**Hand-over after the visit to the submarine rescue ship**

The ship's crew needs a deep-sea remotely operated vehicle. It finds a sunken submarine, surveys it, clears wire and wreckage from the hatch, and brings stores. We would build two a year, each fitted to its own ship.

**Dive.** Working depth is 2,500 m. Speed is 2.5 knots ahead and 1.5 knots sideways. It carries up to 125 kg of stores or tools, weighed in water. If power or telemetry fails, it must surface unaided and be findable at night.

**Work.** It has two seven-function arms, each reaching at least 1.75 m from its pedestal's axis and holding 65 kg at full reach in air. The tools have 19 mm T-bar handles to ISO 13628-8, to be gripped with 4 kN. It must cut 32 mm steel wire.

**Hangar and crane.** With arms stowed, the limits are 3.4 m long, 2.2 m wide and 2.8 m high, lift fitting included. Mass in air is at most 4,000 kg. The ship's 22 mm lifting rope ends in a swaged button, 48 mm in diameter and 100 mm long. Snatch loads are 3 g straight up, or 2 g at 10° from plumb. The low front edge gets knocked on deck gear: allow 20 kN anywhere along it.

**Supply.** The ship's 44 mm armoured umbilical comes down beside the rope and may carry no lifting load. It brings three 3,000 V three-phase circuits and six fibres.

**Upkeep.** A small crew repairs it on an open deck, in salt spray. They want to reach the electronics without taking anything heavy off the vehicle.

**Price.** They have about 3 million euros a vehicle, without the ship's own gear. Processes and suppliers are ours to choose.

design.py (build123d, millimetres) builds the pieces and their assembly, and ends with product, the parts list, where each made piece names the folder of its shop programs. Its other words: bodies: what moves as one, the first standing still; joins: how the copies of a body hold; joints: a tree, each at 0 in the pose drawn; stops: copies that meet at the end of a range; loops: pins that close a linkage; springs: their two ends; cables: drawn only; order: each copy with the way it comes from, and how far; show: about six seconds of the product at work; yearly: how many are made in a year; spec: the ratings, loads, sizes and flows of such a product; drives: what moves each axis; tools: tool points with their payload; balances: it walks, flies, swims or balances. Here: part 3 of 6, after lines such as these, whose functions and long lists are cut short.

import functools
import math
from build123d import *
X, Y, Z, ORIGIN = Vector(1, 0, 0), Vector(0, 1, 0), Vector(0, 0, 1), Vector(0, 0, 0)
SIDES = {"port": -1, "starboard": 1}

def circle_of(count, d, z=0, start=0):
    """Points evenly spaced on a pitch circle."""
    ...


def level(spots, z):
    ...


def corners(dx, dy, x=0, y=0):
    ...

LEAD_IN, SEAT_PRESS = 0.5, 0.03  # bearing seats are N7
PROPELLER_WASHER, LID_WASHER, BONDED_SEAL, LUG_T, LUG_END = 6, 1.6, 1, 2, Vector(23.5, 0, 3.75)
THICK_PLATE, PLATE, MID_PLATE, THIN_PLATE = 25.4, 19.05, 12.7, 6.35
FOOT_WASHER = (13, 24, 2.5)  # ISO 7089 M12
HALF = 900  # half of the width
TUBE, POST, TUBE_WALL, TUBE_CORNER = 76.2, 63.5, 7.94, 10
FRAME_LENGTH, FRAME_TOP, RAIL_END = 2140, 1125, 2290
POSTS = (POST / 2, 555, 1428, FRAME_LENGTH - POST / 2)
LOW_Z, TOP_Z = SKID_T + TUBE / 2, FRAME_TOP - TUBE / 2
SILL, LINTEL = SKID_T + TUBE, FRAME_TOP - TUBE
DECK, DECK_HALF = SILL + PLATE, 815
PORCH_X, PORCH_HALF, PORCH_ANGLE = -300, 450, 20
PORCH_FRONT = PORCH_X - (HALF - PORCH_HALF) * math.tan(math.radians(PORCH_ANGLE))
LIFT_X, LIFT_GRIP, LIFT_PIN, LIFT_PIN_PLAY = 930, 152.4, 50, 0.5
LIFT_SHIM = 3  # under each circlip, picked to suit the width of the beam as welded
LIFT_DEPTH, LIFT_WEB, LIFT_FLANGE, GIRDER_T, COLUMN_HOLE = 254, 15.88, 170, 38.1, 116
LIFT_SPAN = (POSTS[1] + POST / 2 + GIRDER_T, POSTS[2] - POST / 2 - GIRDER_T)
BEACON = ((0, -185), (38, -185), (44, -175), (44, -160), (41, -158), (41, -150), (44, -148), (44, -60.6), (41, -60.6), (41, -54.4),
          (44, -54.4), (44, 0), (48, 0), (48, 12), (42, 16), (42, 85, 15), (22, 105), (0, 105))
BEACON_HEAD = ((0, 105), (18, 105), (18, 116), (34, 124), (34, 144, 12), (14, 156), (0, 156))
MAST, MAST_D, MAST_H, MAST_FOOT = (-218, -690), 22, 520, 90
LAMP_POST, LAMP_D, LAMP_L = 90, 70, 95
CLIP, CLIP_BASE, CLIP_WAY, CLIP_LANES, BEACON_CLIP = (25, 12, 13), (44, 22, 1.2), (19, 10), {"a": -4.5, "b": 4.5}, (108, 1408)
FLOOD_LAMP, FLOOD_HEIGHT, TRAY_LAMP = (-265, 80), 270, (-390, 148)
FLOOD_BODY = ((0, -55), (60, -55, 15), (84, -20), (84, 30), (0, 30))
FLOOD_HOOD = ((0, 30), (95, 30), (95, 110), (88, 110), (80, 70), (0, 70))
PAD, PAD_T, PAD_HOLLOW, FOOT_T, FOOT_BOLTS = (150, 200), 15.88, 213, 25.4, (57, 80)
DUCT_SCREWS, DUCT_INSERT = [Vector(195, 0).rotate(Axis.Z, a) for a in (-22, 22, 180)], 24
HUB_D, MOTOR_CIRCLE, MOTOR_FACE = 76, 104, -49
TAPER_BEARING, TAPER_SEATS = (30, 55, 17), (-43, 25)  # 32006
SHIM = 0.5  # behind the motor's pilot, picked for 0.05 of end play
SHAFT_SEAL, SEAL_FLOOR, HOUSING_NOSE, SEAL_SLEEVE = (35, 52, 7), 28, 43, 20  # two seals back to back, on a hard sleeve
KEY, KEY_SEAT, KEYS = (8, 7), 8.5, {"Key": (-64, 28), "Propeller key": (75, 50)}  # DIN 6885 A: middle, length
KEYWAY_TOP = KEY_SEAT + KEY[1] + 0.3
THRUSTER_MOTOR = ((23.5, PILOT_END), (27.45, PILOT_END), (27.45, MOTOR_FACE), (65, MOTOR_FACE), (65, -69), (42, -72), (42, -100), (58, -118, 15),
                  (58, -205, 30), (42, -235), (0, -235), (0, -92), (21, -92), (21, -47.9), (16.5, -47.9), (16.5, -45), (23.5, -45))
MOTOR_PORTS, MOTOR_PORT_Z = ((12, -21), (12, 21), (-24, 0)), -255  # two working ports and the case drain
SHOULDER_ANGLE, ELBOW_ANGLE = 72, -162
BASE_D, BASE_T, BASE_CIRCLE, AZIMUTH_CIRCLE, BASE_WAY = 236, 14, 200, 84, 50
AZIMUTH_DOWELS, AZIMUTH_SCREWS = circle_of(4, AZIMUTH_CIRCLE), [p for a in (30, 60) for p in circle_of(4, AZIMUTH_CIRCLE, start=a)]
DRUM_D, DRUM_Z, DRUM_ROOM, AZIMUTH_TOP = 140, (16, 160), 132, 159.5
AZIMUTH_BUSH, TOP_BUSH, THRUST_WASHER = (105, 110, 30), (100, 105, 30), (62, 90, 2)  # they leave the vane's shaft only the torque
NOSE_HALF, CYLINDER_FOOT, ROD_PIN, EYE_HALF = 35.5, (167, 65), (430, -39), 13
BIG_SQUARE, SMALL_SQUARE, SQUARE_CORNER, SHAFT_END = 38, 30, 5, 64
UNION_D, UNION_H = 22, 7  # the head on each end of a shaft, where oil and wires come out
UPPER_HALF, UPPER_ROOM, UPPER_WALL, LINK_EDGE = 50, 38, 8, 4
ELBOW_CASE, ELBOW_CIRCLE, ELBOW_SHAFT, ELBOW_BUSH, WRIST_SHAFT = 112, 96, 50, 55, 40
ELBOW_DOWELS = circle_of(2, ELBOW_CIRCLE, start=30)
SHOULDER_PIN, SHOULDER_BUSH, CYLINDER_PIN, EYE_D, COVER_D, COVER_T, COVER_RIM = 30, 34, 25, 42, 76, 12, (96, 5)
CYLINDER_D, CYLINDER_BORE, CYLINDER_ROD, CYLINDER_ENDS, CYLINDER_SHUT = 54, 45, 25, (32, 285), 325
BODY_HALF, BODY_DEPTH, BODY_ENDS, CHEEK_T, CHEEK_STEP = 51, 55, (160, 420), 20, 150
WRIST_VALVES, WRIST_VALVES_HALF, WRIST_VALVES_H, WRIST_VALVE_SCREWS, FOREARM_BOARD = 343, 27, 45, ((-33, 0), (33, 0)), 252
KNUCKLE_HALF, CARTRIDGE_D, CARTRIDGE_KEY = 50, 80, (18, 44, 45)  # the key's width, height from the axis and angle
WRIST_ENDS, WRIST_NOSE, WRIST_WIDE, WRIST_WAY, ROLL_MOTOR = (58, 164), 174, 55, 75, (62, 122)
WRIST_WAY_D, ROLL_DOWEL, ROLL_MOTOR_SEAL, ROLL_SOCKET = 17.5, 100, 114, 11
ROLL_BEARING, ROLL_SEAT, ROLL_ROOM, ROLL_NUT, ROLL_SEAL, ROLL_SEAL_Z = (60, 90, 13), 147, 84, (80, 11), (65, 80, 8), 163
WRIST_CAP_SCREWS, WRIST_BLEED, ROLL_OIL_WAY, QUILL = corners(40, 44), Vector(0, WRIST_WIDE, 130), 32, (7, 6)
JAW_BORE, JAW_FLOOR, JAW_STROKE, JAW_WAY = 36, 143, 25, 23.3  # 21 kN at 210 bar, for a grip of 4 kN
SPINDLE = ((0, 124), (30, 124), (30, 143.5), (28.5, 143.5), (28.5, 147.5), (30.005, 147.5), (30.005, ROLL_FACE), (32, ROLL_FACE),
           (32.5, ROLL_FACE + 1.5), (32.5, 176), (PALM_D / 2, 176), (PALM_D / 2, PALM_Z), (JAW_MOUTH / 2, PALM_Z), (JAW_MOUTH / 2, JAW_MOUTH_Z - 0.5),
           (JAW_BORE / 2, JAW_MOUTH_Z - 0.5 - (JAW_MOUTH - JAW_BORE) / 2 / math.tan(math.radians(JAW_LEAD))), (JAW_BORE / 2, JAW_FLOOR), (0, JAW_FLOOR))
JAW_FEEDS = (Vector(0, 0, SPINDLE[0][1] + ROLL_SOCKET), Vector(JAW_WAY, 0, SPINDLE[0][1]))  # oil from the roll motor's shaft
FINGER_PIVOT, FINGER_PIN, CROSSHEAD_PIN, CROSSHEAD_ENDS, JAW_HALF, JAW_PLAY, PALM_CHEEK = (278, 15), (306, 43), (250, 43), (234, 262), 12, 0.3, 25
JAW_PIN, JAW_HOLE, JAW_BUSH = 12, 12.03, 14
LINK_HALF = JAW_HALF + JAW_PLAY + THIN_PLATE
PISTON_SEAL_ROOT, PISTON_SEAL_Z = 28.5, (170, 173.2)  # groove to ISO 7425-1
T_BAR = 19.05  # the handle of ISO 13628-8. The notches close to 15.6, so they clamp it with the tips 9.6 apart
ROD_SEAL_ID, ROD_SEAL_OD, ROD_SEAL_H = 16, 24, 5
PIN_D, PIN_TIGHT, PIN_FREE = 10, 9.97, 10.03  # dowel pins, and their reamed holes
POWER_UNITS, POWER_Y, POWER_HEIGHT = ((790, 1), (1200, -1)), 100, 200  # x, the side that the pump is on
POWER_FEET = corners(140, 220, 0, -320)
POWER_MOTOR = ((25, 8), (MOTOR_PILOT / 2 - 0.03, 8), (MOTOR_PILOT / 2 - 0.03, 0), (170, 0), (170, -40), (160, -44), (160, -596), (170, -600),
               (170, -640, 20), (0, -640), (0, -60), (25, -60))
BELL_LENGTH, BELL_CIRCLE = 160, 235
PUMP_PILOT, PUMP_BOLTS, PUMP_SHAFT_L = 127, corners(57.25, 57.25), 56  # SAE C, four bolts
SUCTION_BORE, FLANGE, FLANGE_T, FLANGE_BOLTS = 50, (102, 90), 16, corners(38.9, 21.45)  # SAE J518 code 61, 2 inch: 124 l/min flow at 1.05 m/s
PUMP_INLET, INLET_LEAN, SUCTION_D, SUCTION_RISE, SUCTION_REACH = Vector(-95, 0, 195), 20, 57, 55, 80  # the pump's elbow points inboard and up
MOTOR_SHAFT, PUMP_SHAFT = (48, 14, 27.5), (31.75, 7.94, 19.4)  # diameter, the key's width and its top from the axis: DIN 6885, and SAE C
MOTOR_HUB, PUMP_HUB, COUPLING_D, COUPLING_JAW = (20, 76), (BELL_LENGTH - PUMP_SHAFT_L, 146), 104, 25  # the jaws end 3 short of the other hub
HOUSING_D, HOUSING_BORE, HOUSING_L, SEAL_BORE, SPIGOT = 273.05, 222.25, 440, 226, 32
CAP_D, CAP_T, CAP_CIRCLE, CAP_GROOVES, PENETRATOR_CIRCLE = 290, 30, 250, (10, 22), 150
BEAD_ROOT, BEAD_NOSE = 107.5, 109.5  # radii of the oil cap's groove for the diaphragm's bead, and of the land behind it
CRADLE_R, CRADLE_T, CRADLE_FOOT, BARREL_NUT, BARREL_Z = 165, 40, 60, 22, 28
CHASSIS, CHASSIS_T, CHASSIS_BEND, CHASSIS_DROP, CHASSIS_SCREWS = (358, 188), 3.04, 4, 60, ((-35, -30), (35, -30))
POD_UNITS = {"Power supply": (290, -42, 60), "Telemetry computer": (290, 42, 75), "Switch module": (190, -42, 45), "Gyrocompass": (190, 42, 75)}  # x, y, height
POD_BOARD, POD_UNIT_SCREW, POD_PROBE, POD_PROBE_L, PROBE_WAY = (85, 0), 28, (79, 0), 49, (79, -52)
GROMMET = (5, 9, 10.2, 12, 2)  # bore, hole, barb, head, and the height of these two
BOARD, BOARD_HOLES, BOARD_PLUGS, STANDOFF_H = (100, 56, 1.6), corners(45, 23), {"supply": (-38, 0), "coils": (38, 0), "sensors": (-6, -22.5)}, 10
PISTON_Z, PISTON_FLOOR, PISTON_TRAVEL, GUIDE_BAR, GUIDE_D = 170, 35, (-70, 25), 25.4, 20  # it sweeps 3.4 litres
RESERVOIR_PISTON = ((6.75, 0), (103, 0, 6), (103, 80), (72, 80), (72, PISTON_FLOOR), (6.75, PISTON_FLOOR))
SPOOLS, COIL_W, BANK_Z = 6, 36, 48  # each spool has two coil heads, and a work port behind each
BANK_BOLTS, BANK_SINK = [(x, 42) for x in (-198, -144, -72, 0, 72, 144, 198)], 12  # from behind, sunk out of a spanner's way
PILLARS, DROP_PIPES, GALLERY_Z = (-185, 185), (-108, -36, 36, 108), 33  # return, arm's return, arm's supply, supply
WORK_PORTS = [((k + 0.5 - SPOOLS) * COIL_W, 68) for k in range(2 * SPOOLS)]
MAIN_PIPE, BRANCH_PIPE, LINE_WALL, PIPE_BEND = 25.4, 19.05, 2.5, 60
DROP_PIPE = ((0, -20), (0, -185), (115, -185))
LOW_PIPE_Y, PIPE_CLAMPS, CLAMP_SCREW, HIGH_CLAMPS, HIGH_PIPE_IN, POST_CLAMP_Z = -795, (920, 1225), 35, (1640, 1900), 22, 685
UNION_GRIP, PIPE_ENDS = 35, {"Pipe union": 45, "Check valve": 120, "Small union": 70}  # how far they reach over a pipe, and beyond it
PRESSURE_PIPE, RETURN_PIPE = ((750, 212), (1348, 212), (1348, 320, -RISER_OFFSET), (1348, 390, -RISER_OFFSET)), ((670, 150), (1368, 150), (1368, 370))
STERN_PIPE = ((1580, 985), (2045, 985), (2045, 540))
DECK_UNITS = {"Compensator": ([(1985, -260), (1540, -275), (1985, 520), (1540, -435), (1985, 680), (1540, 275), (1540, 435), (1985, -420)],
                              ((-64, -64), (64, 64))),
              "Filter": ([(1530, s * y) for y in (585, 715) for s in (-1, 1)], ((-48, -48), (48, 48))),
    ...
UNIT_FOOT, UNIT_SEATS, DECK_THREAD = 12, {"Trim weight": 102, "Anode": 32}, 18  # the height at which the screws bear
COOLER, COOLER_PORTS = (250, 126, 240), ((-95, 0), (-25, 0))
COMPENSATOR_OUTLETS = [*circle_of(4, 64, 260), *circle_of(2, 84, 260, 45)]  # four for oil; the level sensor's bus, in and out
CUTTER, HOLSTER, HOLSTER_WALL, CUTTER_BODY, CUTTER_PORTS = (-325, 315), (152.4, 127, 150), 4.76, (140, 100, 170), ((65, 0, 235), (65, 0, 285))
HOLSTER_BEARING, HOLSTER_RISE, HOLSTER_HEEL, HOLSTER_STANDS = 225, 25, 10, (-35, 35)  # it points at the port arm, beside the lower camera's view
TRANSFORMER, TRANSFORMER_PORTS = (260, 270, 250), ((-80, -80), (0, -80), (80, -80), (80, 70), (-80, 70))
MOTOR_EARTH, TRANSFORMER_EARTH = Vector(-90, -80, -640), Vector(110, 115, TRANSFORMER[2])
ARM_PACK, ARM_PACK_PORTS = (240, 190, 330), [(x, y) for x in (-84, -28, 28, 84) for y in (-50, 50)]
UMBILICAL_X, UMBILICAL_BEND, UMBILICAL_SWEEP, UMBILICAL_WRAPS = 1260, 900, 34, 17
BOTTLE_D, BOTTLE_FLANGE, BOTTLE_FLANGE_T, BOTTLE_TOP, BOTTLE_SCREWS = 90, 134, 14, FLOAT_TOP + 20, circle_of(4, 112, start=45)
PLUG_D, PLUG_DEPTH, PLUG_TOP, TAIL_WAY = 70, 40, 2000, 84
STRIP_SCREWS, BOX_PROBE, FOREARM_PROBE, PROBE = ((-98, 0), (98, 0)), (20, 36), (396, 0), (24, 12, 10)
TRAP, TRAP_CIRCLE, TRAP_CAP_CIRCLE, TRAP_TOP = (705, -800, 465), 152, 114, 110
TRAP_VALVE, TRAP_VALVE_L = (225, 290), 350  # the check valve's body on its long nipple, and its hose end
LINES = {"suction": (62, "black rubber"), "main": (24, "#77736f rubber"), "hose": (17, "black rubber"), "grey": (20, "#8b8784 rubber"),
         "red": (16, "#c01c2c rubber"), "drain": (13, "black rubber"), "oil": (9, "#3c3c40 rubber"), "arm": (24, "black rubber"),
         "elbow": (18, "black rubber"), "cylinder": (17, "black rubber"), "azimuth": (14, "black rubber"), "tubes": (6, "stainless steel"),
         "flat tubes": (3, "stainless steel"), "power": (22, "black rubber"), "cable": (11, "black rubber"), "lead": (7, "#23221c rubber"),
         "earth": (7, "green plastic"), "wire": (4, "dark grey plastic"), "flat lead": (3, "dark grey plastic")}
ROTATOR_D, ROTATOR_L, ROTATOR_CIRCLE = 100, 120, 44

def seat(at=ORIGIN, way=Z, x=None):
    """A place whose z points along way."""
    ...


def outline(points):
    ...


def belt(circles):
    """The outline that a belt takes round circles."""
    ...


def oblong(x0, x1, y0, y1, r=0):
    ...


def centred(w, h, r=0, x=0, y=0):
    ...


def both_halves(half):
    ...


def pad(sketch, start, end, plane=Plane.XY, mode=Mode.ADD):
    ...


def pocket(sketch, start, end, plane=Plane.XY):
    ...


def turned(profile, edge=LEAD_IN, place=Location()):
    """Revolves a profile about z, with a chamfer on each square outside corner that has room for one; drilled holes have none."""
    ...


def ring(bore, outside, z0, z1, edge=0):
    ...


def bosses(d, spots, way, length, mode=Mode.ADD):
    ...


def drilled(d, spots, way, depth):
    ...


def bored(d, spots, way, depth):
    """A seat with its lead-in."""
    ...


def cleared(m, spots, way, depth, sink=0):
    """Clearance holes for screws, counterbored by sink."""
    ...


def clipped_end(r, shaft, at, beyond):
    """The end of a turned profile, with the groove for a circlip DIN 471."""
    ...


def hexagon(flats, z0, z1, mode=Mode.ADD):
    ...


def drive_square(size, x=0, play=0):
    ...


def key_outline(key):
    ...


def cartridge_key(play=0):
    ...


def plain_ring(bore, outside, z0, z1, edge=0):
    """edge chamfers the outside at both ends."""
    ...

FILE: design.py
def make_bearing_shim():
    return plain_ring(45, TAPER_BEARING[1] - 0.1, 0, SHIM)


def make_lift_shim():
    return plain_ring(LIFT_PIN, 62, 0, LIFT_SHIM)


def make_bonded_seal():
    return plain_ring(6.7, 11, 0, BONDED_SEAL)


def make_earth_lug():
    with BuildPart() as lug:
        pad(belt([(0, 0, 6.5), (10, 0, 4)]), 0, LUG_T)
        bosses(7.4, [LUG_END], -X, 11)
        drilled(8.4, [ORIGIN], Z, LUG_T)
    return lug.part


def make_lid_washer():
    return plain_ring(6.4, 18, 0, LID_WASHER)


def make_foot_washer():
    return plain_ring(*FOOT_WASHER[:2], 0, FOOT_WASHER[2])


def parallel_key(name):
    with BuildPart() as key:
        pad(key_outline(name), KEY_SEAT, KEY_SEAT + KEY[1], Plane.YZ)
    return key.part


def make_key():
    return parallel_key("Key")


def make_propeller_key():
    return parallel_key("Propeller key")


def make_duct_insert():
    return plain_ring(8, 12, -DUCT_INSERT, 0)


def make_barrel_nut():
    with BuildPart() as nut:
        ring(0, BARREL_NUT - 0.1, 1 - CRADLE_T / 2, CRADLE_T / 2 - 1, LEAD_IN)
        unit_threads("Barrel nut")
    return nut.part


def make_spindle_nut():
    r, high = ROLL_NUT[0] / 2, ROLL_NUT[1]
    with BuildPart() as nut:
        turned(((0, -high), (r, -high), (r, -2), (36.5, 0), (0, 0)), 0)
        for k in range(4):
            pocket(Rot(0, 0, 90 * k) * oblong(r - 3, r + 1, -3.5, 3.5), -high, 0)
        unit_threads("Spindle nut")
    return nut.part


def revolved(profile, unit=None):
    with BuildPart() as part:
        turned(profile, 0)
        unit_threads(unit)
    return part.part


def make_taper_bearing_cup():
    return revolved(((23.6, 0), (27.5, 0), (27.5, 13), (26.3, 13)))


def make_taper_bearing_cone():
    return revolved(((15, 0), (20, 0), (23.6, 1), (26.1, 13), (22, 17), (15, 17)))


def make_wrist_bearing_outer_ring():
    return plain_ring(76.5, ROLL_BEARING[1], 0, ROLL_BEARING[2])


def make_wrist_bearing_inner_ring():
    """With its rollers, drawn as a band."""
    r, high = ROLL_BEARING[0] / 2, ROLL_BEARING[2]
    return revolved(((r, 0), (36.5, 0), (36.5, 2), (38.2, 2), (38.2, high - 2), (36.5, high - 2), (36.5, high), (r, high)))


def lip_seal(bore, outside, high):
    a, b = bore / 2, outside / 2
    return revolved(((a, 0), (a + 1.5, 0), (a + 1.5, high - 2), (b - 1.5, high - 2), (b - 1.5, 0), (b, 0), (b, high), (a, high)))


def make_shaft_seal():
    return lip_seal(*SHAFT_SEAL)


def make_seal_sleeve():
    return plain_ring(TAPER_BEARING[0], SHAFT_SEAL[0], 0, SEAL_SLEEVE, LEAD_IN)


def make_grommet():
    bore, hole, barb, head, lip = GROMMET
    return revolved(((bore / 2, -lip), (hole / 2 - 0.5, -lip), (barb / 2, 0), (hole / 2, 0), (hole / 2, CHASSIS_T), (head / 2, CHASSIS_T),
                     (head / 2, CHASSIS_T + lip), (bore / 2, CHASSIS_T + lip)))


def make_transfer_tube():
    """An O-ring and a back-up ring lie in a groove at each end"""
    return plain_ring(3, QUILL[0] - 0.04, 0.3 - QUILL[1], QUILL[1] - 0.3, 0.3)


def make_wrist_seal():
    return lip_seal(*ROLL_SEAL)


def make_rod_seal():
    r, w = ROD_SEAL_ID / 2, (ROD_SEAL_OD - ROD_SEAL_ID) / 2
    m = r + w / 2
    with BuildPart() as seal:
        with BuildSketch(Plane.XZ):
            with BuildLine():  # the open U, inner lip, heel, outer lip; the flanks stand back behind the lips
                Polyline((m, 0.55 * ROD_SEAL_H), (m - 0.2 * w, ROD_SEAL_H), (r + 0.12 * w, ROD_SEAL_H), (r, 0.82 * ROD_SEAL_H),
                         (r + 0.05 * w, 0.4 * ROD_SEAL_H), (r + 0.02 * w, 0.06 * ROD_SEAL_H), (r + 0.07 * w, 0),
                         (r + 0.93 * w, 0), (r + 0.98 * w, 0.06 * ROD_SEAL_H), (r + 0.95 * w, 0.4 * ROD_SEAL_H), (r + w, 0.82 * ROD_SEAL_H),
                         (r + 0.88 * w, ROD_SEAL_H), (m + 0.2 * w, ROD_SEAL_H), (m, 0.55 * ROD_SEAL_H))
            make_face()
            fillet(vertices().sort_by(lambda v: abs(v.X - m) + abs(v.Z - 0.55 * ROD_SEAL_H))[0], 0.1 * w)
        revolve(axis=Axis.Z)
    return seal.part


def make_piston_seal():
    """A slipper ring on its energiser, drawn as one"""
    root, bore, half = PISTON_SEAL_ROOT / 2, JAW_BORE / 2, (PISTON_SEAL_Z[1] - PISTON_SEAL_Z[0]) / 2 - 0.1
    return revolved(both_halves([(root, 0.1 - half, 1), (bore - 1.5, 0.1 - half), (bore - 1.5, -half), (bore - 0.3, -half), (bore, 0.6 - half)]))


def make_seal_retainer():
    return plain_ring(ROD_SEAL_ID + 1, ROD_SEAL_OD + 0.08, 0, 0.4)  # its rim is a row of barbs


def make_azimuth_bush():
    return plain_ring(*AZIMUTH_BUSH[:2], 0, AZIMUTH_BUSH[2], LEAD_IN)


def make_top_bush():
    return plain_ring(*TOP_BUSH[:2], -TOP_BUSH[2], 0, LEAD_IN)


def make_thrust_washer():
    return plain_ring(*THRUST_WASHER[:2], -THRUST_WASHER[2], 0)


def make_elbow_bush():
    return plain_ring(ELBOW_SHAFT, ELBOW_BUSH, UPPER_ROOM, UPPER_HALF)


def make_eye_bush():
    return plain_ring(CYLINDER_PIN, CYLINDER_PIN + 3, 0.5 - EYE_HALF, EYE_HALF - 0.5)


def make_shoulder_bush():
    bore, outside = SHOULDER_PIN / 2, SHOULDER_BUSH / 2
    return revolved(((bore, -24), (outside, -24), (outside, 0), (21, 0), (21, 2), (bore, 2)))


def make_finger_bush():
    return plain_ring(JAW_PIN, JAW_BUSH, -10, 10)


def jaw_pin(half):
    r = JAW_PIN / 2 - 0.025
    return revolved(((0, -half - 3), (9, -half - 3), (9, -half), (r, -half), *clipped_end(r, JAW_PIN, half + JAW_PLAY, 4)))


def make_pivot_pin():
    return jaw_pin(PALM_CHEEK)


def make_link_pin():
    return jaw_pin(LINK_HALF)


# ---- Bought units. Their tapped holes: (thread, mouths, way in, depth)

ROTATOR_HOLES = circle_of(4, ROTATOR_CIRCLE, start=45)
UNIT_THREADS = {
    "Thruster motor": [(10, circle_of(4, MOTOR_CIRCLE, MOTOR_FACE, 45), -Z, 24)],
    "Azimuth actuator": [(10, [p + Z * BASE_T for p in AZIMUTH_SCREWS], Z, 18)],
    "Azimuth vane": [(12, [Z * AZIMUTH_TOP], -Z, 27)],
    "Elbow actuator": [(6, circle_of(6, ELBOW_CIRCLE, s * UPPER_ROOM), -Z * s, 8.5) for s in (-1, 1)],
    "Wrist actuator": [(8, [Y * s * CARTRIDGE_D / 2], -Y * s, 11.5) for s in (-1, 1)],
    "Roll motor": [(8, [Vector(0, s * CARTRIDGE_D / 2, sum(ROLL_MOTOR) / 2)], -Y * s, 13) for s in (-1, 1)],
    "Power motor": [(12, [Vector(x, -POWER_HEIGHT, z) for x, z in POWER_FEET], Y, 26), (12, circle_of(6, BELL_CIRCLE), -Z, 26),
                    (8, [MOTOR_EARTH], Z, 17)],
    **{name: [(6, [Vector(COUPLING_D / 2, 0, sum(hub) / 2)], -X, COUPLING_D / 2 - shaft[2])]
       for name, hub, shaft in (("Coupling", MOTOR_HUB, MOTOR_SHAFT), ("Pump hub", PUMP_HUB, PUMP_SHAFT))},
    "Spindle nut": [(ROLL_BEARING[0], [ORIGIN], -Z, ROLL_NUT[1])],
    "Barrel nut": [(12, [-Y * BARREL_NUT / 2], Y, BARREL_NUT)],
    "Duct insert": [(8, [ORIGIN], -Z, DUCT_INSERT)],
    "Pod probe": [(4, [ORIGIN], -Z, 9)],
    **{name: [(4, [X * s * POD_UNIT_SCREW for s in (-1, 1)], Z, 9)] for name in POD_UNITS},
    "Valve bank": [(10, [Vector(x, 0, z) for x, z in BANK_BOLTS], -Y, 14)],
    "Termination": [(8, [p + Z * BOTTLE_TOP for p in BOTTLE_SCREWS], -Z, BOTTLE_FLANGE_T)],
    "Transformer": [(8, [TRANSFORMER_EARTH], -Z, 17)],
    "Pump": [(12, [PUMP_INLET + Vector(0, u, v).rotate(Axis.X, INLET_LEAN) for u, v in FLANGE_BOLTS], X, 26)],
    "Twin pipe clamp": [(12, [Y * CLAMP_SCREW], Z, 26)],
    "Rotator": [(6, ROTATOR_HOLES, Z, 14)],
    "Rotator output": [(6, [p + Z * ROTATOR_L for p in ROTATOR_HOLES], -Z, 14)],
    "Camera": [(6, ROTATOR_HOLES, Z, 14)],
    "Lamp": [(10, [ORIGIN], Z, 17), (10, [Vector(50, 0, 25)], -X, 17)],
    "Strobe": [(10, [ORIGIN], Z, 17)],
    "Floodlight": [(10, [Vector(FLOOD_HEIGHT, 0, z) for z in (-25, 25)], -X, 17)],
    "Standoff": [(3, [Z * STANDOFF_H], -Z, 7)]}
# Each fitting has a soft seal in the face round its stud.
UNIT_STUDS = {**dict.fromkeys(("Hose adapter", "Trap valve", "Relief valve", "Vent valve", "Flow regulator", "Level sensor", "Connector", "Fibre connector"), (20, 16)),
              **dict.fromkeys(("Test coupling", "Small plug", "Oil sensor"), (14, 12)), **dict.fromkeys(("Feedthrough", "Conduit elbow"), (18, 12)),
              "Return adapter": (33, 18), "Pipe fitting": (27, 16), "Large plug": (20, 14), "Oil nipple": (8, 12), "Duct insert": (12, DUCT_INSERT),
              "Standoff": (3, 5)}
FITTING_L, FEEDTHROUGH_D, CONDUIT_BORE = 45, 26, 5


def unit_threads(unit):
    for m, mouths, way, depth in UNIT_THREADS.get(unit, ()):
        drilled(m, mouths, way, depth)


def fitting(unit, flats, d, bore=0):
    m, stud = UNIT_STUDS[unit]
    with BuildPart() as part:
        ring(0, m, -stud, 0)
        hexagon(flats, 0, 12)
        ring(0, d, 12, FITTING_L)
        if bore:
            drilled(bore, [-Z * stud], Z, stud + FITTING_L)
    return part.part


def make_hose_adapter():
    return fitting("Hose adapter", 27, 24, 13)


def make_return_adapter():
    return fitting("Return adapter", 41, 40, 26)


def make_suction_elbow():
    with BuildPart() as elbow:
        with BuildLine():
            line = FilletPolyline(ORIGIN, Z * SUCTION_RISE, (0, SUCTION_REACH, SUCTION_RISE), radius=SUCTION_RISE - FLANGE_T - 2)
        pad(centred(*FLANGE, 25), 0, FLANGE_T)
        for d, mode in ((SUCTION_D, Mode.ADD), (SUCTION_BORE, Mode.SUBTRACT)):
            with BuildSketch():
                Circle(d / 2)
            sweep(path=line, mode=mode)
        cleared(12, level(FLANGE_BOLTS, 0), Z, FLANGE_T)
    return elbow.part


def make_test_coupling():
    return fitting("Test coupling", 22, 21)


def make_relief_valve():
    return fitting("Relief valve", 27, 22)


def make_flow_regulator():
    return fitting("Flow regulator", 27, 26)


def make_vent_valve():
    return fitting("Vent valve", 27, 20)


def make_level_sensor():
    return fitting("Level sensor", 27, 21)


def make_oil_sensor():
    return fitting("Oil sensor", 22, 20)


def make_oil_nipple():
    return fitting("Oil nipple", 12, 9, 4)


def make_connector():
    return fitting("Connector", 27, 25)


def make_fibre_connector():
    return fitting("Fibre connector", 27, 23)


def socket_plug(unit, collar, high, key):
    m, stud = UNIT_STUDS[unit]
    with BuildPart() as plug:
        turned(((0, -stud), (m / 2, -stud), (m / 2, 0), (collar / 2, 0), (collar / 2, high), (0, high)), 0)
        hexagon(key, high - 7, high, Mode.SUBTRACT)
    return plug.part


def make_small_plug():
    return socket_plug("Small plug", 19, 5, 6)


def make_large_plug():
    return socket_plug("Large plug", 25, 5, 10)


def make_feedthrough():
    return socket_plug("Feedthrough", FEEDTHROUGH_D, CHEEK_T, 8)


def make_conduit_elbow():
    m, stud = UNIT_STUDS["Conduit elbow"]
    slot = SHAFT_END + UNION_H / 2 - BODY_HALF
    with BuildPart() as elbow:
        ring(0, m, -stud, 0)
        ring(0, FEEDTHROUGH_D, 0, CHEEK_T)
        drilled(CONDUIT_BORE + 1, [-Z * stud], Z, stud + slot + 2)
        drilled(CONDUIT_BORE, [Z * slot], X, FEEDTHROUGH_D)
    return elbow.part

def pipe_end(unit, d, flats):
    """Its nut drives a cutting ring into the pipe, which ends at z = 0; a hose's nut goes on the other end"""
    length = PIPE_ENDS[unit]
    with BuildPart() as union:
        ring(0, flats - 5, -UNION_GRIP, length)
        for z in (-UNION_GRIP, -6, length - 22):
            hexagon(flats, z, z + 22)
        drilled(d, [ORIGIN], -Z, UNION_GRIP)
        drilled(d - 2 * LINE_WALL, [ORIGIN], Z, length)
    return union.part


def make_pipe_union():
    return pipe_end("Pipe union", MAIN_PIPE, 41)


def make_check_valve():
    return pipe_end("Check valve", MAIN_PIPE, 41)


def make_small_union():
    return pipe_end("Small union", BRANCH_PIPE, 32)


def make_pipe_fitting():
    with BuildPart() as part:
        add(fitting("Pipe fitting", 41, 38, 19))
        drilled(MAIN_PIPE, [-Z * DROP_PIPE[0][1]], Z, FITTING_L)
    return part.part


def make_standoff():
    with BuildPart() as standoff:
        hexagon(5.5, 0, STANDOFF_H)
        ring(0, 3, -UNIT_STUDS["Standoff"][1], 0)
        unit_threads("Standoff")
    return standoff.part


def make_thruster_motor():
    with BuildPart() as motor:
        turned(THRUSTER_MOTOR, 0)
        bosses(26, level(MOTOR_PORTS, MOTOR_PORT_Z), Z, 30)
        unit_threads("Thruster motor")
    return motor.part


def make_thruster_motor_shaft():
    with BuildPart() as shaft:
        turned(((0, -91.9), (20.9, -91.9), (20.9, -48), (12.5, -48), (12.5, -84), (0, -84)), 0)
        pocket(oblong(0, KEYWAY_TOP, -KEY[0] / 2, KEY[0] / 2), -84, -48)
    return shaft.part


def sector(r, z0, z1, start, end, mode):
    revolve(Rot(0, 0, start) * (Plane.XZ * oblong(5, r, z0, z1)), Axis.Z, end - start, mode=mode)


def vane_case(unit, d, z0, z1, shaft, chamber, swing, floor=0):
    waist, r, low, high = chamber
    ring(0, d, z0, z1, LEAD_IN)
    drilled(shaft, [Z * low], -Z, low - z0 - floor)
    drilled(shaft, [Z * high], Z, z1 - high)
    drilled(2 * waist, [Z * low], Z, high - low)
    sector(r, low, high, swing[0] - 11, swing[1] + 11, Mode.SUBTRACT)
    unit_threads(unit)


def square_end(square, root, tip):
    """A drive square with its lead-in."""
    way = Z * math.copysign(1, tip - root)
    pad(drive_square(square, play=0.04), *sorted((root, tip - way.Z)))
    extrude(seat(Z * tip - way, way, X) * drive_square(square, play=0.04), 1, dir=way, taper=40)


def vane_shaft(shaft, z0, z1, chamber, square, ends):
    waist, r, low, high = chamber
    ring(0, 2 * waist - 0.06, z0, z1)
    ring(0, shaft - 0.06, z0, low - 0.1, LEAD_IN)
    ring(0, shaft - 0.06, high + 0.1, z1, LEAD_IN)
    sector(r - 0.1, low + 0.1, high - 0.1, -10, 10, Mode.ADD)
    for end in ends:
        square_end(square, *end)


def through_shaft(shaft, chamber, square):
    with BuildPart() as rotor:
        vane_shaft(shaft, -BODY_HALF, BODY_HALF, chamber, square, ((-BODY_HALF, -SHAFT_END), (BODY_HALF, SHAFT_END)))
        ring(0, UNION_D, -SHAFT_END - UNION_H, SHAFT_END + UNION_H)
    return rotor.part


AZIMUTH_RANGE, SHOULDER_RANGE, ELBOW_RANGE, WRIST_RANGE = (-120, 120), (-112, 8), (0, 270), (-90, 90)
# At 210 bar the vanes get 1300, 1160 and 490 N m, of which their seals take a tenth.
AZIMUTH_CHAMBER, ELBOW_CHAMBER, WRIST_CHAMBER = (18, 42, 36, 122), (18, 48, -28, 28), (14, 28, -40, 40)  # radii, from, to


def make_azimuth_actuator():
    top, step, r = DRUM_ROOM - 0.5, DRUM_ROOM - TOP_BUSH[2] - 2, (TOP_BUSH[0] - 0.08) / 2
    with BuildPart() as case:
        vane_case("Azimuth actuator", AZIMUTH_BUSH[0] - 0.08, BASE_T, top, ELBOW_SHAFT, AZIMUTH_CHAMBER, AZIMUTH_RANGE, floor=5)
        drilled(THRUST_WASHER[1] + 0.2, [Z * DRUM_ROOM], -Z, THRUST_WASHER[2])
        revolve(Plane.XZ * outline([(r - 1, top), (r, top - 1), (r, step), (r + 4, step - 4), (r + 4, top)]), Axis.Z, mode=Mode.SUBTRACT)
        drilled(PIN_FREE, [p + Z * BASE_T for p in AZIMUTH_DOWELS], Z, 12)
    return case.part


def make_azimuth_vane():
    with BuildPart() as rotor:
        vane_shaft(ELBOW_SHAFT, BASE_T + 5.1, DRUM_ROOM, AZIMUTH_CHAMBER, BIG_SQUARE, [(DRUM_ROOM, AZIMUTH_TOP)])
        unit_threads("Azimuth vane")
    return rotor.part


def make_elbow_actuator():
    with BuildPart() as case:
        vane_case("Elbow actuator", ELBOW_CASE, -UPPER_ROOM, UPPER_ROOM, ELBOW_SHAFT, ELBOW_CHAMBER, [ELBOW_ANGLE + a for a in ELBOW_RANGE])
        for s in (-1, 1):
            drilled(PIN_FREE, [p + Z * s * UPPER_ROOM for p in ELBOW_DOWELS], -Z * s, 7.5)
    return case.part


def make_elbow_vane():
    return through_shaft(ELBOW_SHAFT, ELBOW_CHAMBER, BIG_SQUARE)


def make_wrist_actuator():
    with BuildPart() as case:
        pad(cartridge_key(play=0.1), -KNUCKLE_HALF, KNUCKLE_HALF)
        vane_case("Wrist actuator", CARTRIDGE_D - 0.04, -KNUCKLE_HALF, KNUCKLE_HALF, WRIST_SHAFT, WRIST_CHAMBER, WRIST_RANGE)
    return case.part


def make_wrist_vane():
    return through_shaft(WRIST_SHAFT, WRIST_CHAMBER, SMALL_SQUARE)


def make_roll_motor():
    """The conduit's oil passes through its case into the bearing's room."""
    (rear, front), r = ROLL_MOTOR, CARTRIDGE_D / 2 - 0.02
    groove = (r, ROLL_MOTOR_SEAL - 2), (37.6, ROLL_MOTOR_SEAL - 2), (37.6, ROLL_MOTOR_SEAL + 2), (r, ROLL_MOTOR_SEAL + 2)
    with BuildPart() as case:
        turned(((0, rear), (r, rear), *groove, (r, front), (29, front), (29, front - 8), (24, front - 8), (24, rear + 10), (0, rear + 10)))
        for s in (-1, 1):
            drilled(PIN_FREE, [(s * r, 0, ROLL_DOWEL)], -X * s, 5.5)
        drilled(2.5, [(-r, 0, WRIST_WAY + 2)], X, r - ROLL_OIL_WAY)
        drilled(3, [(-ROLL_OIL_WAY, 0, front)], -Z, front - WRIST_WAY)
        unit_threads("Roll motor")
    return case.part


def make_roll_motor_shaft():
    face, rear = SPINDLE[0][1] - 0.4, ROLL_MOTOR[0] + 10.1
    with BuildPart() as shaft:
        turned(((0, rear), (23.9, rear), (23.9, face - 9.4), (28.9, face - 9.4), (28.9, face), (0, face)), 0)
        square_end(SMALL_SQUARE, face, face + ROLL_SOCKET)
        drilled(QUILL[0], JAW_FEEDS, -Z, QUILL[1])
    return shaft.part


def make_cylinder_barrel():
    start, end = CYLINDER_ENDS
    with BuildPart() as barrel:
        pad(belt([(0, 0, EYE_D / 2), (start + 5, 0, 15)]), 0.3 - EYE_HALF, EYE_HALF - 0.3)
        bosses(CYLINDER_D, [X * start], X, end - start)
        drilled(CYLINDER_BORE, [X * (start + 10)], X, end - start - 24)
        drilled(CYLINDER_ROD + 0.1, [X * end], -X, 20)
        drilled(CYLINDER_PIN + 3, [-Z * EYE_HALF], Z, 2 * EYE_HALF)
    return barrel.part


def make_cylinder_rod():
    piston = CYLINDER_ENDS[0] + 10 - CYLINDER_SHUT
    with BuildPart() as rod:
        ring(0, EYE_D, 0.3 - EYE_HALF, EYE_HALF - 0.3)
        bosses(CYLINDER_ROD, [X * piston], X, -piston - 12)
        bosses(CYLINDER_BORE - 0.1, [X * piston], X, 25)
        drilled(CYLINDER_PIN + 3, [-Z * EYE_HALF], Z, 2 * EYE_HALF)
    return rod.part


def make_wrist_valves():
    with BuildPart() as valves:
        pad(centred(76, 56, 4), 0, 10)
        for x, y in corners(14, 14):
            pad(centred(2 * (WRIST_VALVES_HALF - 14), 25, 3, x, y), 10, WRIST_VALVES_H)
        cleared(5, level(WRIST_VALVE_SCREWS, 0), Z, 10)
    return valves.part


def make_power_motor():
    with BuildPart() as motor:
        turned(POWER_MOTOR, 0)
        for z in {z for _, z in POWER_FEET}:
            pad(outline([(-165, -POWER_HEIGHT), (165, -POWER_HEIGHT), (165, -165), (110, -100), (-110, -100), (-165, -165)]), z - 35, z + 35)
        bosses(50, [(0, 90, -640)], -Z, 30)
        unit_threads("Power motor")
    return motor.part


def keyed_shaft(size, z0, z1, key_from, key_to):
    d, wide, top = size
    with BuildPart() as shaft:
        ring(0, d, z0, z1, LEAD_IN)
        pad(oblong(0, top, -wide / 2, wide / 2), key_from, key_to)
    return shaft.part


def make_power_motor_shaft():
    return keyed_shaft(MOTOR_SHAFT, -59.9, MOTOR_HUB[1], MOTOR_HUB[0] + 4, MOTOR_HUB[1] - 2)


def make_pump_shaft():
    return keyed_shaft(PUMP_SHAFT, -PUMP_SHAFT_L, 99.9, 2 - PUMP_SHAFT_L, PUMP_HUB[1] - BELL_LENGTH)


def coupling_jaws(z, first, mode):
    for k in range(4):
        revolve(Rot(0, 0, first + 90 * k) * (Plane.XZ * oblong(32, COUPLING_D / 2, z, z + COUPLING_JAW)), Axis.Z, 25, mode=mode)


def coupling_hub(unit, size, ends, jaws_z, first):
    d, wide, top = size
    with BuildPart() as hub:
        ring(d, COUPLING_D, *ends)
        coupling_jaws(jaws_z, first, Mode.ADD)
        pocket(oblong(0, top + 0.3, -wide / 2, wide / 2), *ends)
        unit_threads(unit)
    return hub.part


def make_coupling():
    return coupling_hub("Coupling", MOTOR_SHAFT, MOTOR_HUB, MOTOR_HUB[1], 0)


def make_pump_hub():
    return coupling_hub("Pump hub", PUMP_SHAFT, PUMP_HUB, PUMP_HUB[0] - COUPLING_JAW, 45)


def make_coupling_spider():
    with BuildPart() as spider:
        ring(51, COUPLING_D - 1, MOTOR_HUB[1], PUMP_HUB[0] - 0.3)
        coupling_jaws(MOTOR_HUB[1], 0, Mode.SUBTRACT)
        coupling_jaws(PUMP_HUB[0] - COUPLING_JAW, 45, Mode.SUBTRACT)
    return spider.part


def make_pump():
    with BuildPart() as pump:
        ring(0, PUMP_PILOT - 0.05, -12, 0)
        pad(centred(146, 146, 14), 0, 20)
        ring(0, 136, 20, 200)
        pad(centred(-2 * PUMP_INLET.X, 92, 6), 140, 250)
        pad(oblong(PUMP_INLET.X, -68, -58, 58, 6), 140, 250)
        drilled(SUCTION_BORE, [PUMP_INLET], X, 40)
        unit_threads("Pump")
        pad(oblong(-32, 32, 0, 125, 8), 90, 220)
        drilled(PUMP_SHAFT[0] + 0.2, [-Z * 12], Z, 112)
        cleared(12, level(PUMP_BOLTS, 0), Z, 20)
    return pump.part


def make_diaphragm_rim():
    """Its bead snaps into the oil cap's second groove, where the tube's bored end squeezes it from 6.5 to 5.5."""
    wall, skirt, fold = HOUSING_BORE / 2 - 0.1, RESERVOIR_PISTON[1][0] + 1.5, PISTON_Z + 40
    inner, outer, low, high = BEAD_ROOT - 0.5, SEAL_BORE / 2 + 0.5, CAP_GROOVES[1] - 2.9, CAP_GROOVES[1] + 2.9
    bead = (wall - 1.5, high), (inner, high, 2.4), (inner, low, 3), (outer, low, 3), (outer, high, 2.4), (wall, high)
    return revolved((*bead, (wall, fold, 3.5), (skirt, fold), (skirt, fold - 1.5), (wall - 1.5, fold - 1.5, 2)))


def make_diaphragm_crown():
    skirt, length = RESERVOIR_PISTON[2]
    return revolved(((0, PISTON_Z - 1.5), (skirt + 1.5, PISTON_Z - 1.5, 7.5), (skirt + 1.5, PISTON_Z + length), (skirt, PISTON_Z + length),
                     (skirt, PISTON_Z, 6), (0, PISTON_Z)))


def make_valve_bank():
    """One block, whose galleries join the supply and return ports to every spool."""
    with BuildPart() as bank:
        pad(centred(2 * SPOOLS * COIL_W, 58, 0, 0, BANK_Z), 0, 45, Plane.XZ)
        for x, _ in WORK_PORTS:
            pad(centred(COIL_W - 4, 64, 3, x, BANK_Z), 0, 60, Plane.XZ)
        drilled(13, [(x, 0, z) for x, z in WORK_PORTS], -Y, 20)
        drilled(15, [(x, 0, GALLERY_Z) for x in DROP_PIPES], -Y, 20)
        unit_threads("Valve bank")
    return bank.part


def unit_foot(unit):
    """The flange by which a unit is screwed to the deck."""
    feet = DECK_UNITS[unit][1]
    pad(belt([(x, y, 14) for x, y in sorted(feet, key=lambda p: math.atan2(p[1], p[0]))]), 0, UNIT_FOOT)
    cleared(12, level(feet, 0), Z, UNIT_FOOT)


def footed(profile, unit):
    with BuildPart() as part:
        turned(profile, 0)
        unit_foot(unit)
    return part.part


def make_oil_cooler():
    length, wide, high = COOLER
    with BuildPart() as cooler:
        for y in range(-60, 61, 10):
            pad(centred(length, 4, 0, 0, y), UNIT_FOOT, high - 25)
        pad(centred(length, wide), high - 25, high)
        bosses(34, level(COOLER_PORTS, high), Z, 20)
        unit_foot("Oil cooler")
    return cooler.part


def make_filter():
    with BuildPart() as housing:
        turned(((0, 0), (48, 0), (48, 230), (55, 230), (55, 280), (0, 280)), 2)
        bosses(30, [(0, s * 28, 280) for s in (-1, 1)], Z, 20)
        unit_foot("Filter")
    return housing.part


def make_accumulator():
    return footed(((0, 0), (55, 0), (55, 190, 30), (18, 190), (18, 215), (0, 215)), "Accumulator")


def make_compensator():
    with BuildPart() as compensator:
        turned(((0, 0), (66, 0), (66, 170), (76, 170), (76, 195), (66, 195), (66, 240, 15), (0, 240)), 0)
        bosses(16, COMPENSATOR_OUTLETS, -Z, 20)
        unit_foot("Compensator")
    return compensator.part


def make_transformer():
    length, wide, high = TRANSFORMER
    with BuildPart() as tank:
        pad(centred(length - 20, wide - 30, 20), 0, high - 20)
        pad(centred(length, wide, 20), high - 20, high)
        for k in range(-2, 3):
            pad(centred(8, wide, 0, 45 * k), 40, high - 20)
        bosses(40, level(TRANSFORMER_PORTS, high), Z, 30)
        unit_foot("Transformer")
        unit_threads("Transformer")
    return tank.part


def make_trim_weight():
    with BuildPart() as weight:
        pad(centred(185, 110, 10), 0, 112)
        cleared(12, level(DECK_UNITS["Trim weight"][1], 112), -Z, 112, sink=112 - UNIT_SEATS["Trim weight"])
    return weight.part


def make_depth_gauge():
    return footed(((0, 0), (36, 0), (36, 32), (25, 32), (25, 180), (10, 180), (10, 200), (0, 200)), "Depth gauge")


def make_sonar():
    return footed(((0, 0), (72, 0), (72, 30), (42, 30), (42, 150), (55, 160), (55, 240, 35), (0, 240)), "Sonar")


def make_arm_valve_pack():
    length, wide, high = ARM_PACK
    with BuildPart() as pack:
        pad(centred(length, wide, 12), 0, 70)
        pad(centred(length - 30, wide - 30, 25), 70, high - 40)
        pad(centred(length, wide, 12), high - 40, high)
        bosses(28, level(ARM_PACK_PORTS, high), Z, 25)
        unit_foot("Arm valve pack")
    return pack.part


def make_cable_cutter():
    """It lies jaw down in its holster; the port arm reaches across, and draws it out by its T-bar (ISO 13628-8)."""
    wide, deep, high = CUTTER_BODY
    with BuildPart() as cutter:
        pad(centred(wide, deep), 0, high)
        pocket(oblong(-100, 20, 60, 110, 24), -deep / 2, deep / 2, Plane.XZ)
        ring(0, 98, high, 310, 3)
        bosses(24, CUTTER_PORTS, -X, 30)
        ring(0, T_BAR - 0.05, 310, 400)
        bosses(T_BAR, [(-60, 0, 400)], X, 120)
    return cutter.part


def make_anode():
    with BuildPart() as anode:
        extrude(centred(260, 96, 20), 42, taper=8)
        cleared(12, level(DECK_UNITS["Anode"][1], 42), -Z, 42, sink=42 - UNIT_SEATS["Anode"])
    return anode.part


def make_termination():
    """Made up and filled on the bench: a keyed socket on top, and the tails to the vehicle's units below."""
    with BuildPart() as bottle:
        ring(0, BOTTLE_D, FRAME_TOP, BOTTLE_TOP)
        for z in (FRAME_TOP, BOTTLE_TOP - BOTTLE_FLANGE_T):
            ring(0, BOTTLE_FLANGE, z, z + BOTTLE_FLANGE_T, 1)
        bored(PLUG_D, [Z * BOTTLE_TOP], -Z, PLUG_DEPTH)
        cleared(8, [p + Z * FRAME_TOP for p in BOTTLE_SCREWS], Z, BOTTLE_FLANGE_T)
        unit_threads("Termination")
    return bottle.part


def make_umbilical():
    """The cable's tail in its spiral wrap, as far as the lift fitting reaches. Its armour and cores are potted in the plug, on the bench."""
    bend, spigot, back = Axis((-UMBILICAL_BEND, 0, PLUG_TOP), -Y), PLUG_D / 2 - 0.05, BOTTLE_TOP + BOTTLE_FLANGE_T
    with BuildPart() as tail:
        turned(((0, BOTTLE_TOP - PLUG_DEPTH + 1), (spigot, BOTTLE_TOP - PLUG_DEPTH + 1), (spigot, BOTTLE_TOP), (BOTTLE_FLANGE / 2, BOTTLE_TOP),
                (BOTTLE_FLANGE / 2, back), (BOTTLE_D / 2, back), (BOTTLE_D / 2, back + 50), (22, PLUG_TOP), (0, PLUG_TOP)), 1)
        revolve(tail.faces().sort_by(Axis.Z)[-1], bend, UMBILICAL_SWEEP)
        for k in range(1, UMBILICAL_WRAPS):
            angle = k * UMBILICAL_SWEEP / UMBILICAL_WRAPS
            bosses(58, [bend.position + (X * UMBILICAL_BEND).rotate(Axis.Y, -angle)], Z.rotate(Axis.Y, 8 - angle), 18)
        cleared(8, [p + Z * BOTTLE_TOP for p in BOTTLE_SCREWS], Z, BOTTLE_FLANGE_T)
    return tail.part


def make_twin_pipe_clamp():
    with BuildPart() as clamp:
        pad(oblong(-20, 50, 0, 115, 4), -15, 15, Plane.YZ)
        drilled(MAIN_PIPE, [(-15, 0, pipe[0][1] - DECK) for pipe in (PRESSURE_PIPE, RETURN_PIPE)], X, 30)
        unit_threads("Twin pipe clamp")
    return clamp.part


def pipe_clamp(reach):
    """It hangs from z = 0, and holds the stern pipe that far off."""
    with BuildPart() as clamp:
        pad(oblong(-12, 40, -reach - 16, 0, 4), -10, 10, Plane.YZ)
        drilled(BRANCH_PIPE, [(-10, HIGH_PIPE_IN, -reach)], X, 20)
        cleared(6, [-Z * (reach + 16)], Z, reach + 16, sink=reach + 10)
    return clamp.part


def make_pipe_hanger():
    return pipe_clamp(LINTEL - STERN_PIPE[0][1])


def make_post_clamp():
    return pipe_clamp(POSTS[3] - POST / 2 - MID_PLATE - STERN_PIPE[-1][0])


def make_trap_element():
    return revolved(((16, -22), (19.9, -22), (19.9, -10), (42, -10), (42, TRAP_TOP - 16), (16, TRAP_TOP - 16)))


def make_trap_valve():
    """It holds back the reservoir's oil during a change of element, and is drawn open."""
    (m, stud), (start, end) = UNIT_STUDS["Trap valve"], TRAP_VALVE
    with BuildPart() as valve:
        turned(((0, -stud), (m / 2, -stud), (m / 2, 0), (12.5, 0), (12.5, start), (26, start, 6), (26, end, 6), (12, end), (12, TRAP_VALVE_L),
                (0, TRAP_VALVE_L)), 0)
        for flats, z0, z1 in ((27, 0, 12), (36, start - 20, start), (36, end, end + 20)):
            hexagon(flats, z0, z1)
        drilled(13, [-Z * stud], Z, stud + TRAP_VALVE_L)
    return valve.part


def pod_unit(unit):
    with BuildPart() as case:
        pad(centred(90, 72, 3), 0, POD_UNITS[unit][2])
        unit_threads(unit)
    return case.part


def make_power_supply():
    return pod_unit("Power supply")


def make_telemetry_computer():
    return pod_unit("Telemetry computer")


def make_switch_module():
    return pod_unit("Switch module")


def make_pod_probe():
    return revolved(((0, -POD_PROBE_L), (3, -POD_PROBE_L), (3, -40), (6, -40), (6, 0), (0, 0)), "Pod probe")


def make_leak_probe():
    with BuildPart() as probe:
        pad(centred(*PROBE[:2], 2), 0, PROBE[2])
        cleared(4, [ORIGIN], Z, PROBE[2])
    return probe.part


def make_gyrocompass():
    return revolved(((0, 0), (44, 0), (44, 75, 8), (0, 75)), "Gyrocompass")


def make_terminal_strip():
    with BuildPart() as strip:
        pad(centred(206, 24), 0, 5)
        pad(centred(184, 24), 5, 28)
        cleared(4, level(STRIP_SCREWS, 0), Z, 5)
    return strip.part


def make_rotator():
    return revolved(((0, 0), (ROTATOR_D / 2, 0, 5), (ROTATOR_D / 2, ROTATOR_L - 10, 5), (32, ROTATOR_L - 10), (32, 70), (0, 70)), "Rotator")


def make_rotator_output():
    return revolved(((0, 70.1), (31.9, 70.1), (31.9, ROTATOR_L), (0, ROTATOR_L)), "Rotator output")


def make_camera():
    with BuildPart() as camera:
        turned(((0, -90), (42, -90, 8), (42, 70), (50, 75), (50, 105), (38, 105), (36, 98), (0, 98)), 0, seat(Z * 55, X))
        pad(centred(60, 50, 6), 0, 30)
        unit_threads("Camera")
    return camera.part


def make_lamp():
    fins = [p for z in (44, 56, 68) for p in ((26, z), (LAMP_D / 2, z), (LAMP_D / 2, z + 5), (26, z + 5))]
    with BuildPart() as lamp:
        turned(((0, 0), (26, 0, 8), *fins, (26, 80), (LAMP_D / 2, 80), (LAMP_D / 2, LAMP_L), (28, LAMP_L), (26, LAMP_L - 5), (0, LAMP_L - 5)), 0)
        bosses(24, [Z * 25], X, 50)
        unit_threads("Lamp")
    return lamp.part


def make_strobe():
    with BuildPart() as strobe:
        turned(((0, -62), (13, -62, 8), (13, -25), (17, -25), (17, 50), (12, 50), (12, 62), (0, 62)), 0, seat(Z * 19, X))
        ring(0, 20, 0, 19)
        unit_threads("Strobe")
    return strobe.part


def make_floodlight():
    with BuildPart() as lamp:
        turned(FLOOD_BODY, 0)
        pad(outline([(50, -30), (FLOOD_HEIGHT, -40), (FLOOD_HEIGHT, 40), (110, 25), (50, 25)]), -14, 14, Plane.XZ)
        unit_threads("Floodlight")
    return lamp.part


def make_floodlight_hood():
    return revolved(FLOOD_HOOD)


def make_beacon():
    return revolved(BEACON)


def make_beacon_head():
    return revolved(BEACON_HEAD)


def make_mast():
    r = MAST_D / 2 - 0.1
    return revolved(((0, -MAST_FOOT), (r, -MAST_FOOT), (r, MAST_H, 8), (0, MAST_H)))


def make_cable_clip():
    way, room = CLIP_WAY
    with BuildPart() as clip:
        pad(centred(*CLIP[:2]), 0, CLIP[2])
        pocket(centred(way, CLIP[1]), 0, room)
        pad(centred(*CLIP_BASE[:2], 3), 0, CLIP_BASE[2])
    return clip.part


# ---- Fitting: where each copy sits, what it moves with, and the way it comes in

places, bodies, ports = {}, {"frame": []}, {}
order, joins, joints, stops, loops, drives, tools, springs, cables = ([] for _ in range(9))
FAR = 2600  # a travel that clears the whole vehicle


def add_line(kind, first, last, spots, ways):
    """It lies on the first body, and ends on the last."""
    on = [first] * (len(spots) - 1) + [last]
    cables.append({"d": LINES[kind][0], "finish": LINES[kind][1], "through": [[b, p, way.normalized()] for b, p, way in zip(on, spots, ways)]})


def lay(kind, start, end, between):
    """From port to port. It passes a clip along the clip's way, and any other point on the circle through that point and its neighbours."""
    spots = [start[1], *(ports[p][1] if isinstance(p, str) else Vector(p) for p in between), end[1]]
    legs = [b - a for a, b in zip(spots, spots[1:])]
    ways = [ports[p][2] if isinstance(p, str) else a / a.dot(a) + b / b.dot(b) for p, a, b in zip(between, legs, legs[1:])]
    add_line(kind, start[0], end[0], spots, [start[2], *ways, -end[2]])

class Bench:
    """A frame of reference on one body, with the list of steps that fitting there adds to."""

    def __init__(self, place=Location(), body="frame", steps=order):
        self.place, self.body, self.steps = place, body, steps

    def on(self, place=Location(), body=None):
        return Bench(self.place * place, body or self.body, self.steps)

    def aside(self, place=Location(), body=None):
        return Bench(self.place * place, body or self.body, [])

    def point(self, at=ORIGIN):
        return (self.place * Pos(Vector(at))).position

    def way(self, way):
        return self.point(way) - self.point()

    def copy(self, piece, place=Location(), body=None):
        places.setdefault(piece, []).append(self.place * place)
        name = f"{piece}-{len(places[piece])}"
        bodies.setdefault(body or self.body, []).append(name)
        return name

    def step(self, names, *moves):
        """The moves lead from the place outward."""
        moves = [self.way(move) for move in moves]
        how = {"path": moves} if len(moves) > 1 else {"from": moves[0].normalized(), "travel": moves[0].length} if moves else {}
        self.steps.append({"put": names, **how})
        return names

    def put(self, piece, place=Location(), *moves, **held):
        """held names a join and the copies that it is made to."""
        name, = self.step([self.copy(piece, place)], *moves)
        joins.extend([name, other, how] for how, others in held.items() for other in others)
        return name

    def several(self, piece, spots, way, travel, *moves):
        return self.step([self.copy(piece, seat(spot, way)) for spot in spots], way * travel, *moves)

    def screws(self, m, length, spots, way, *moves):
        return self.several(f"Screw M{m}x{length}", spots, way, length + 40, *moves)

    def bolts(self, m, length, spots, way, grip, *moves):
        self.screws(m, length, spots, way, *moves)
        self.several(f"Lock nut M{m}", [Vector(spot) - way * grip for spot in spots], -way, 30)

    def foot_bolts(self, foot, z, way):
        """Through a thruster's foot and its pad from the level z, with a washer at each end."""
        spots, grip, washer = level(corners(*FOOT_BOLTS, foot), z), FOOT_T + PAD_T, FOOT_WASHER[2]
        self.several("Foot washer", spots, way, 20)
        self.screws(12, 65, [spot + way * washer for spot in spots], way)
        for spot in spots:
            self.several("Foot washer", [spot - way * grip], -way, POST + 30)
            self.several("Lock nut M12", [spot - way * (grip + washer)], -way, POST + 30)

    def washered(self, length, spots):
        """M6 screws down through a plastic lid."""
        self.several("Lid washer", spots, Z, 60)
        self.screws(6, length, [spot + Z * LID_WASHER for spot in spots], Z)

    def unit(self, fixed, moving, body, place=Location(), *moves):
        return self.step([self.copy(fixed, place), self.copy(moving, place, body)], *moves)

    def take(self, other, name, *moves):
        self.steps.append({"group": name, "steps": other.steps})
        self.step(["@" + name], *moves)

    def joint(self, parent, span=None, kind="hinge", at=ORIGIN, axis=Z, **words):
        joints.append({"name": self.body, "type": kind, "on": parent, "moves": self.body, "at": self.point(at), "axis": self.way(axis),
                       **({"range": span} if span else {}), **words})

    def drive(self, by, rated, peak, speed, brake=True):
        drives.append({"joint": self.body, "by": by, "rated": rated, "peak": peak, "speed": speed, "brake": brake})

    def port(self, name, at, way):
        """Where a hose or cable ends, and the way that it leaves."""
        ports[name] = (self.body, self.point(at), self.way(way))

    def lay(self, kind, *points, onto=None):
        """A line along straight legs, with bends of three diameters' radius."""
        turns = [self.point(p) for p in points]
        legs = [(b - a).normalized() for a, b in zip(turns, turns[1:])]
        spots = turns[:1]
        for here, a, b in zip(turns[1:], legs, legs[1:]):
            reach = 3.1 * LINES[kind][0] * math.tan(math.radians(a.get_angle(b)) / 2)
            spots += [here - a * reach, here + b * reach]
        add_line(kind, self.body, onto or self.body, spots + turns[-1:], [leg for leg in legs for _ in range(2)])

    def fittings(self, piece, name, spots, way, last=()):
        """last: other pieces for the last spots."""
        for k, spot in enumerate(spots, 1):
            self.port(f"{name} {k}", Vector(spot) + way * FITTING_L, way)
        kinds = [piece] * (len(spots) - len(last)) + list(last)
        return self.step([self.copy(kind, seat(spot, way)) for kind, spot in zip(kinds, spots)], way * 40)

    def sockets(self, name, rows, kinds):
        """A connector for each (lead, spot, way), or the piece that kinds names for it."""
        for lead, spot, way in rows:
            self.put(kinds.get(lead, "Connector"), seat(spot, way), way * 40)
            self.port(f"{name} {lead}", Vector(spot) + way * FITTING_L, way)

    def dowels(self, length, spots, way, tight_in):
        joins.extend([dowel, tight_in, "press"] for dowel in self.several(f"Dowel 10x{length}", spots, way, 50))

    def diamond_pins(self, piece, centre, spots, way, tight_in):
        """They are pressed in from the joint's face, each with its relieved sides toward and away from the centre."""
        pins = [self.copy(piece, seat(centre + spot, way, spot)) for spot in spots]
        joins.extend([pin, tight_in, "press"] for pin in self.step(pins, way * 50))

    def bleed_screw(self, at, way):
        self.several("Bonded seal", [at], way, 30)
        self.screws(6, 16, [at + way * BONDED_SEAL], way)


def porch_places():
    """The front beam and the two corners; the outer face of each looks along its -y."""
    found = [seat((PORCH_FRONT + TUBE / 2, 0, LOW_Z), Z, -Y)]
    for s in SIDES.values():
        front, rear = Vector(PORCH_FRONT, s * PORCH_HALF, LOW_Z), Vector(PORCH_X, s * HALF, LOW_Z)
        found.append(seat((front + rear) / 2, -Z * s, rear - front) * Pos(0, TUBE / 2, 0))
    return found


def holster_base():
    return Pos(*CUTTER, DECK) * Rot(0, 0, HOLSTER_BEARING)


def in_holster(height):
    """A place on the holster's end, that far over its ramp; z looks out of its mouth."""
    return holster_base() * Pos(Z * HOLSTER_HEEL) * Rot(0, -HOLSTER_RISE, 0) * seat(Z * height, X, Z)


def side_face(s, x, z, y=HALF):
    """A place on a flank: z looks outboard, y up."""
    return seat((x, s * y, z), Y * s, -X * s)


def weld_beam(rov, piece, place, sleeves, ends):
    """Its sleeves are welded in and dressed flush first."""
    bench = rov.aside(place)
    beam = bench.put(piece, weld=ends)
    for sleeve, _, mouths, way, length in sleeves:
        if mouths:
            joins.extend([name, beam, "weld"] for name in bench.several(sleeve, mouths, way, 2 * length))
    rov.take(bench, piece.lower(), Z * FAR)
    return beam


def weld_lift_beam(rov, posts):
    """The girders lie against the middle posts, and the box beam between them."""
    girders = [rov.put("Lift girder", seat((x, 0, FRAME_TOP), way, -Z), Z * FAR, weld=[posts[-1][k], posts[1][k]])
               for x, way, k in zip(LIFT_SPAN, (-X, X), (1, 2))]
    box = rov.aside(Pos(Z * FRAME_TOP))
    floor = box.put("Lift flange", Pos(-Z * LIFT_DEPTH), weld=girders)
    webs = [box.put("Lift beam", seat(Y * s * (LIFT_GRIP - LIFT_WEB) / 2, -Y, X), Z * 50, weld=[floor, *girders]) for s in (-1, 1)]
    box.put("Lift flange", Pos(-Z * MID_PLATE), Z * 50, weld=[*webs, *girders])
    rov.take(box, "lift beam", Z * FAR)
    return girders
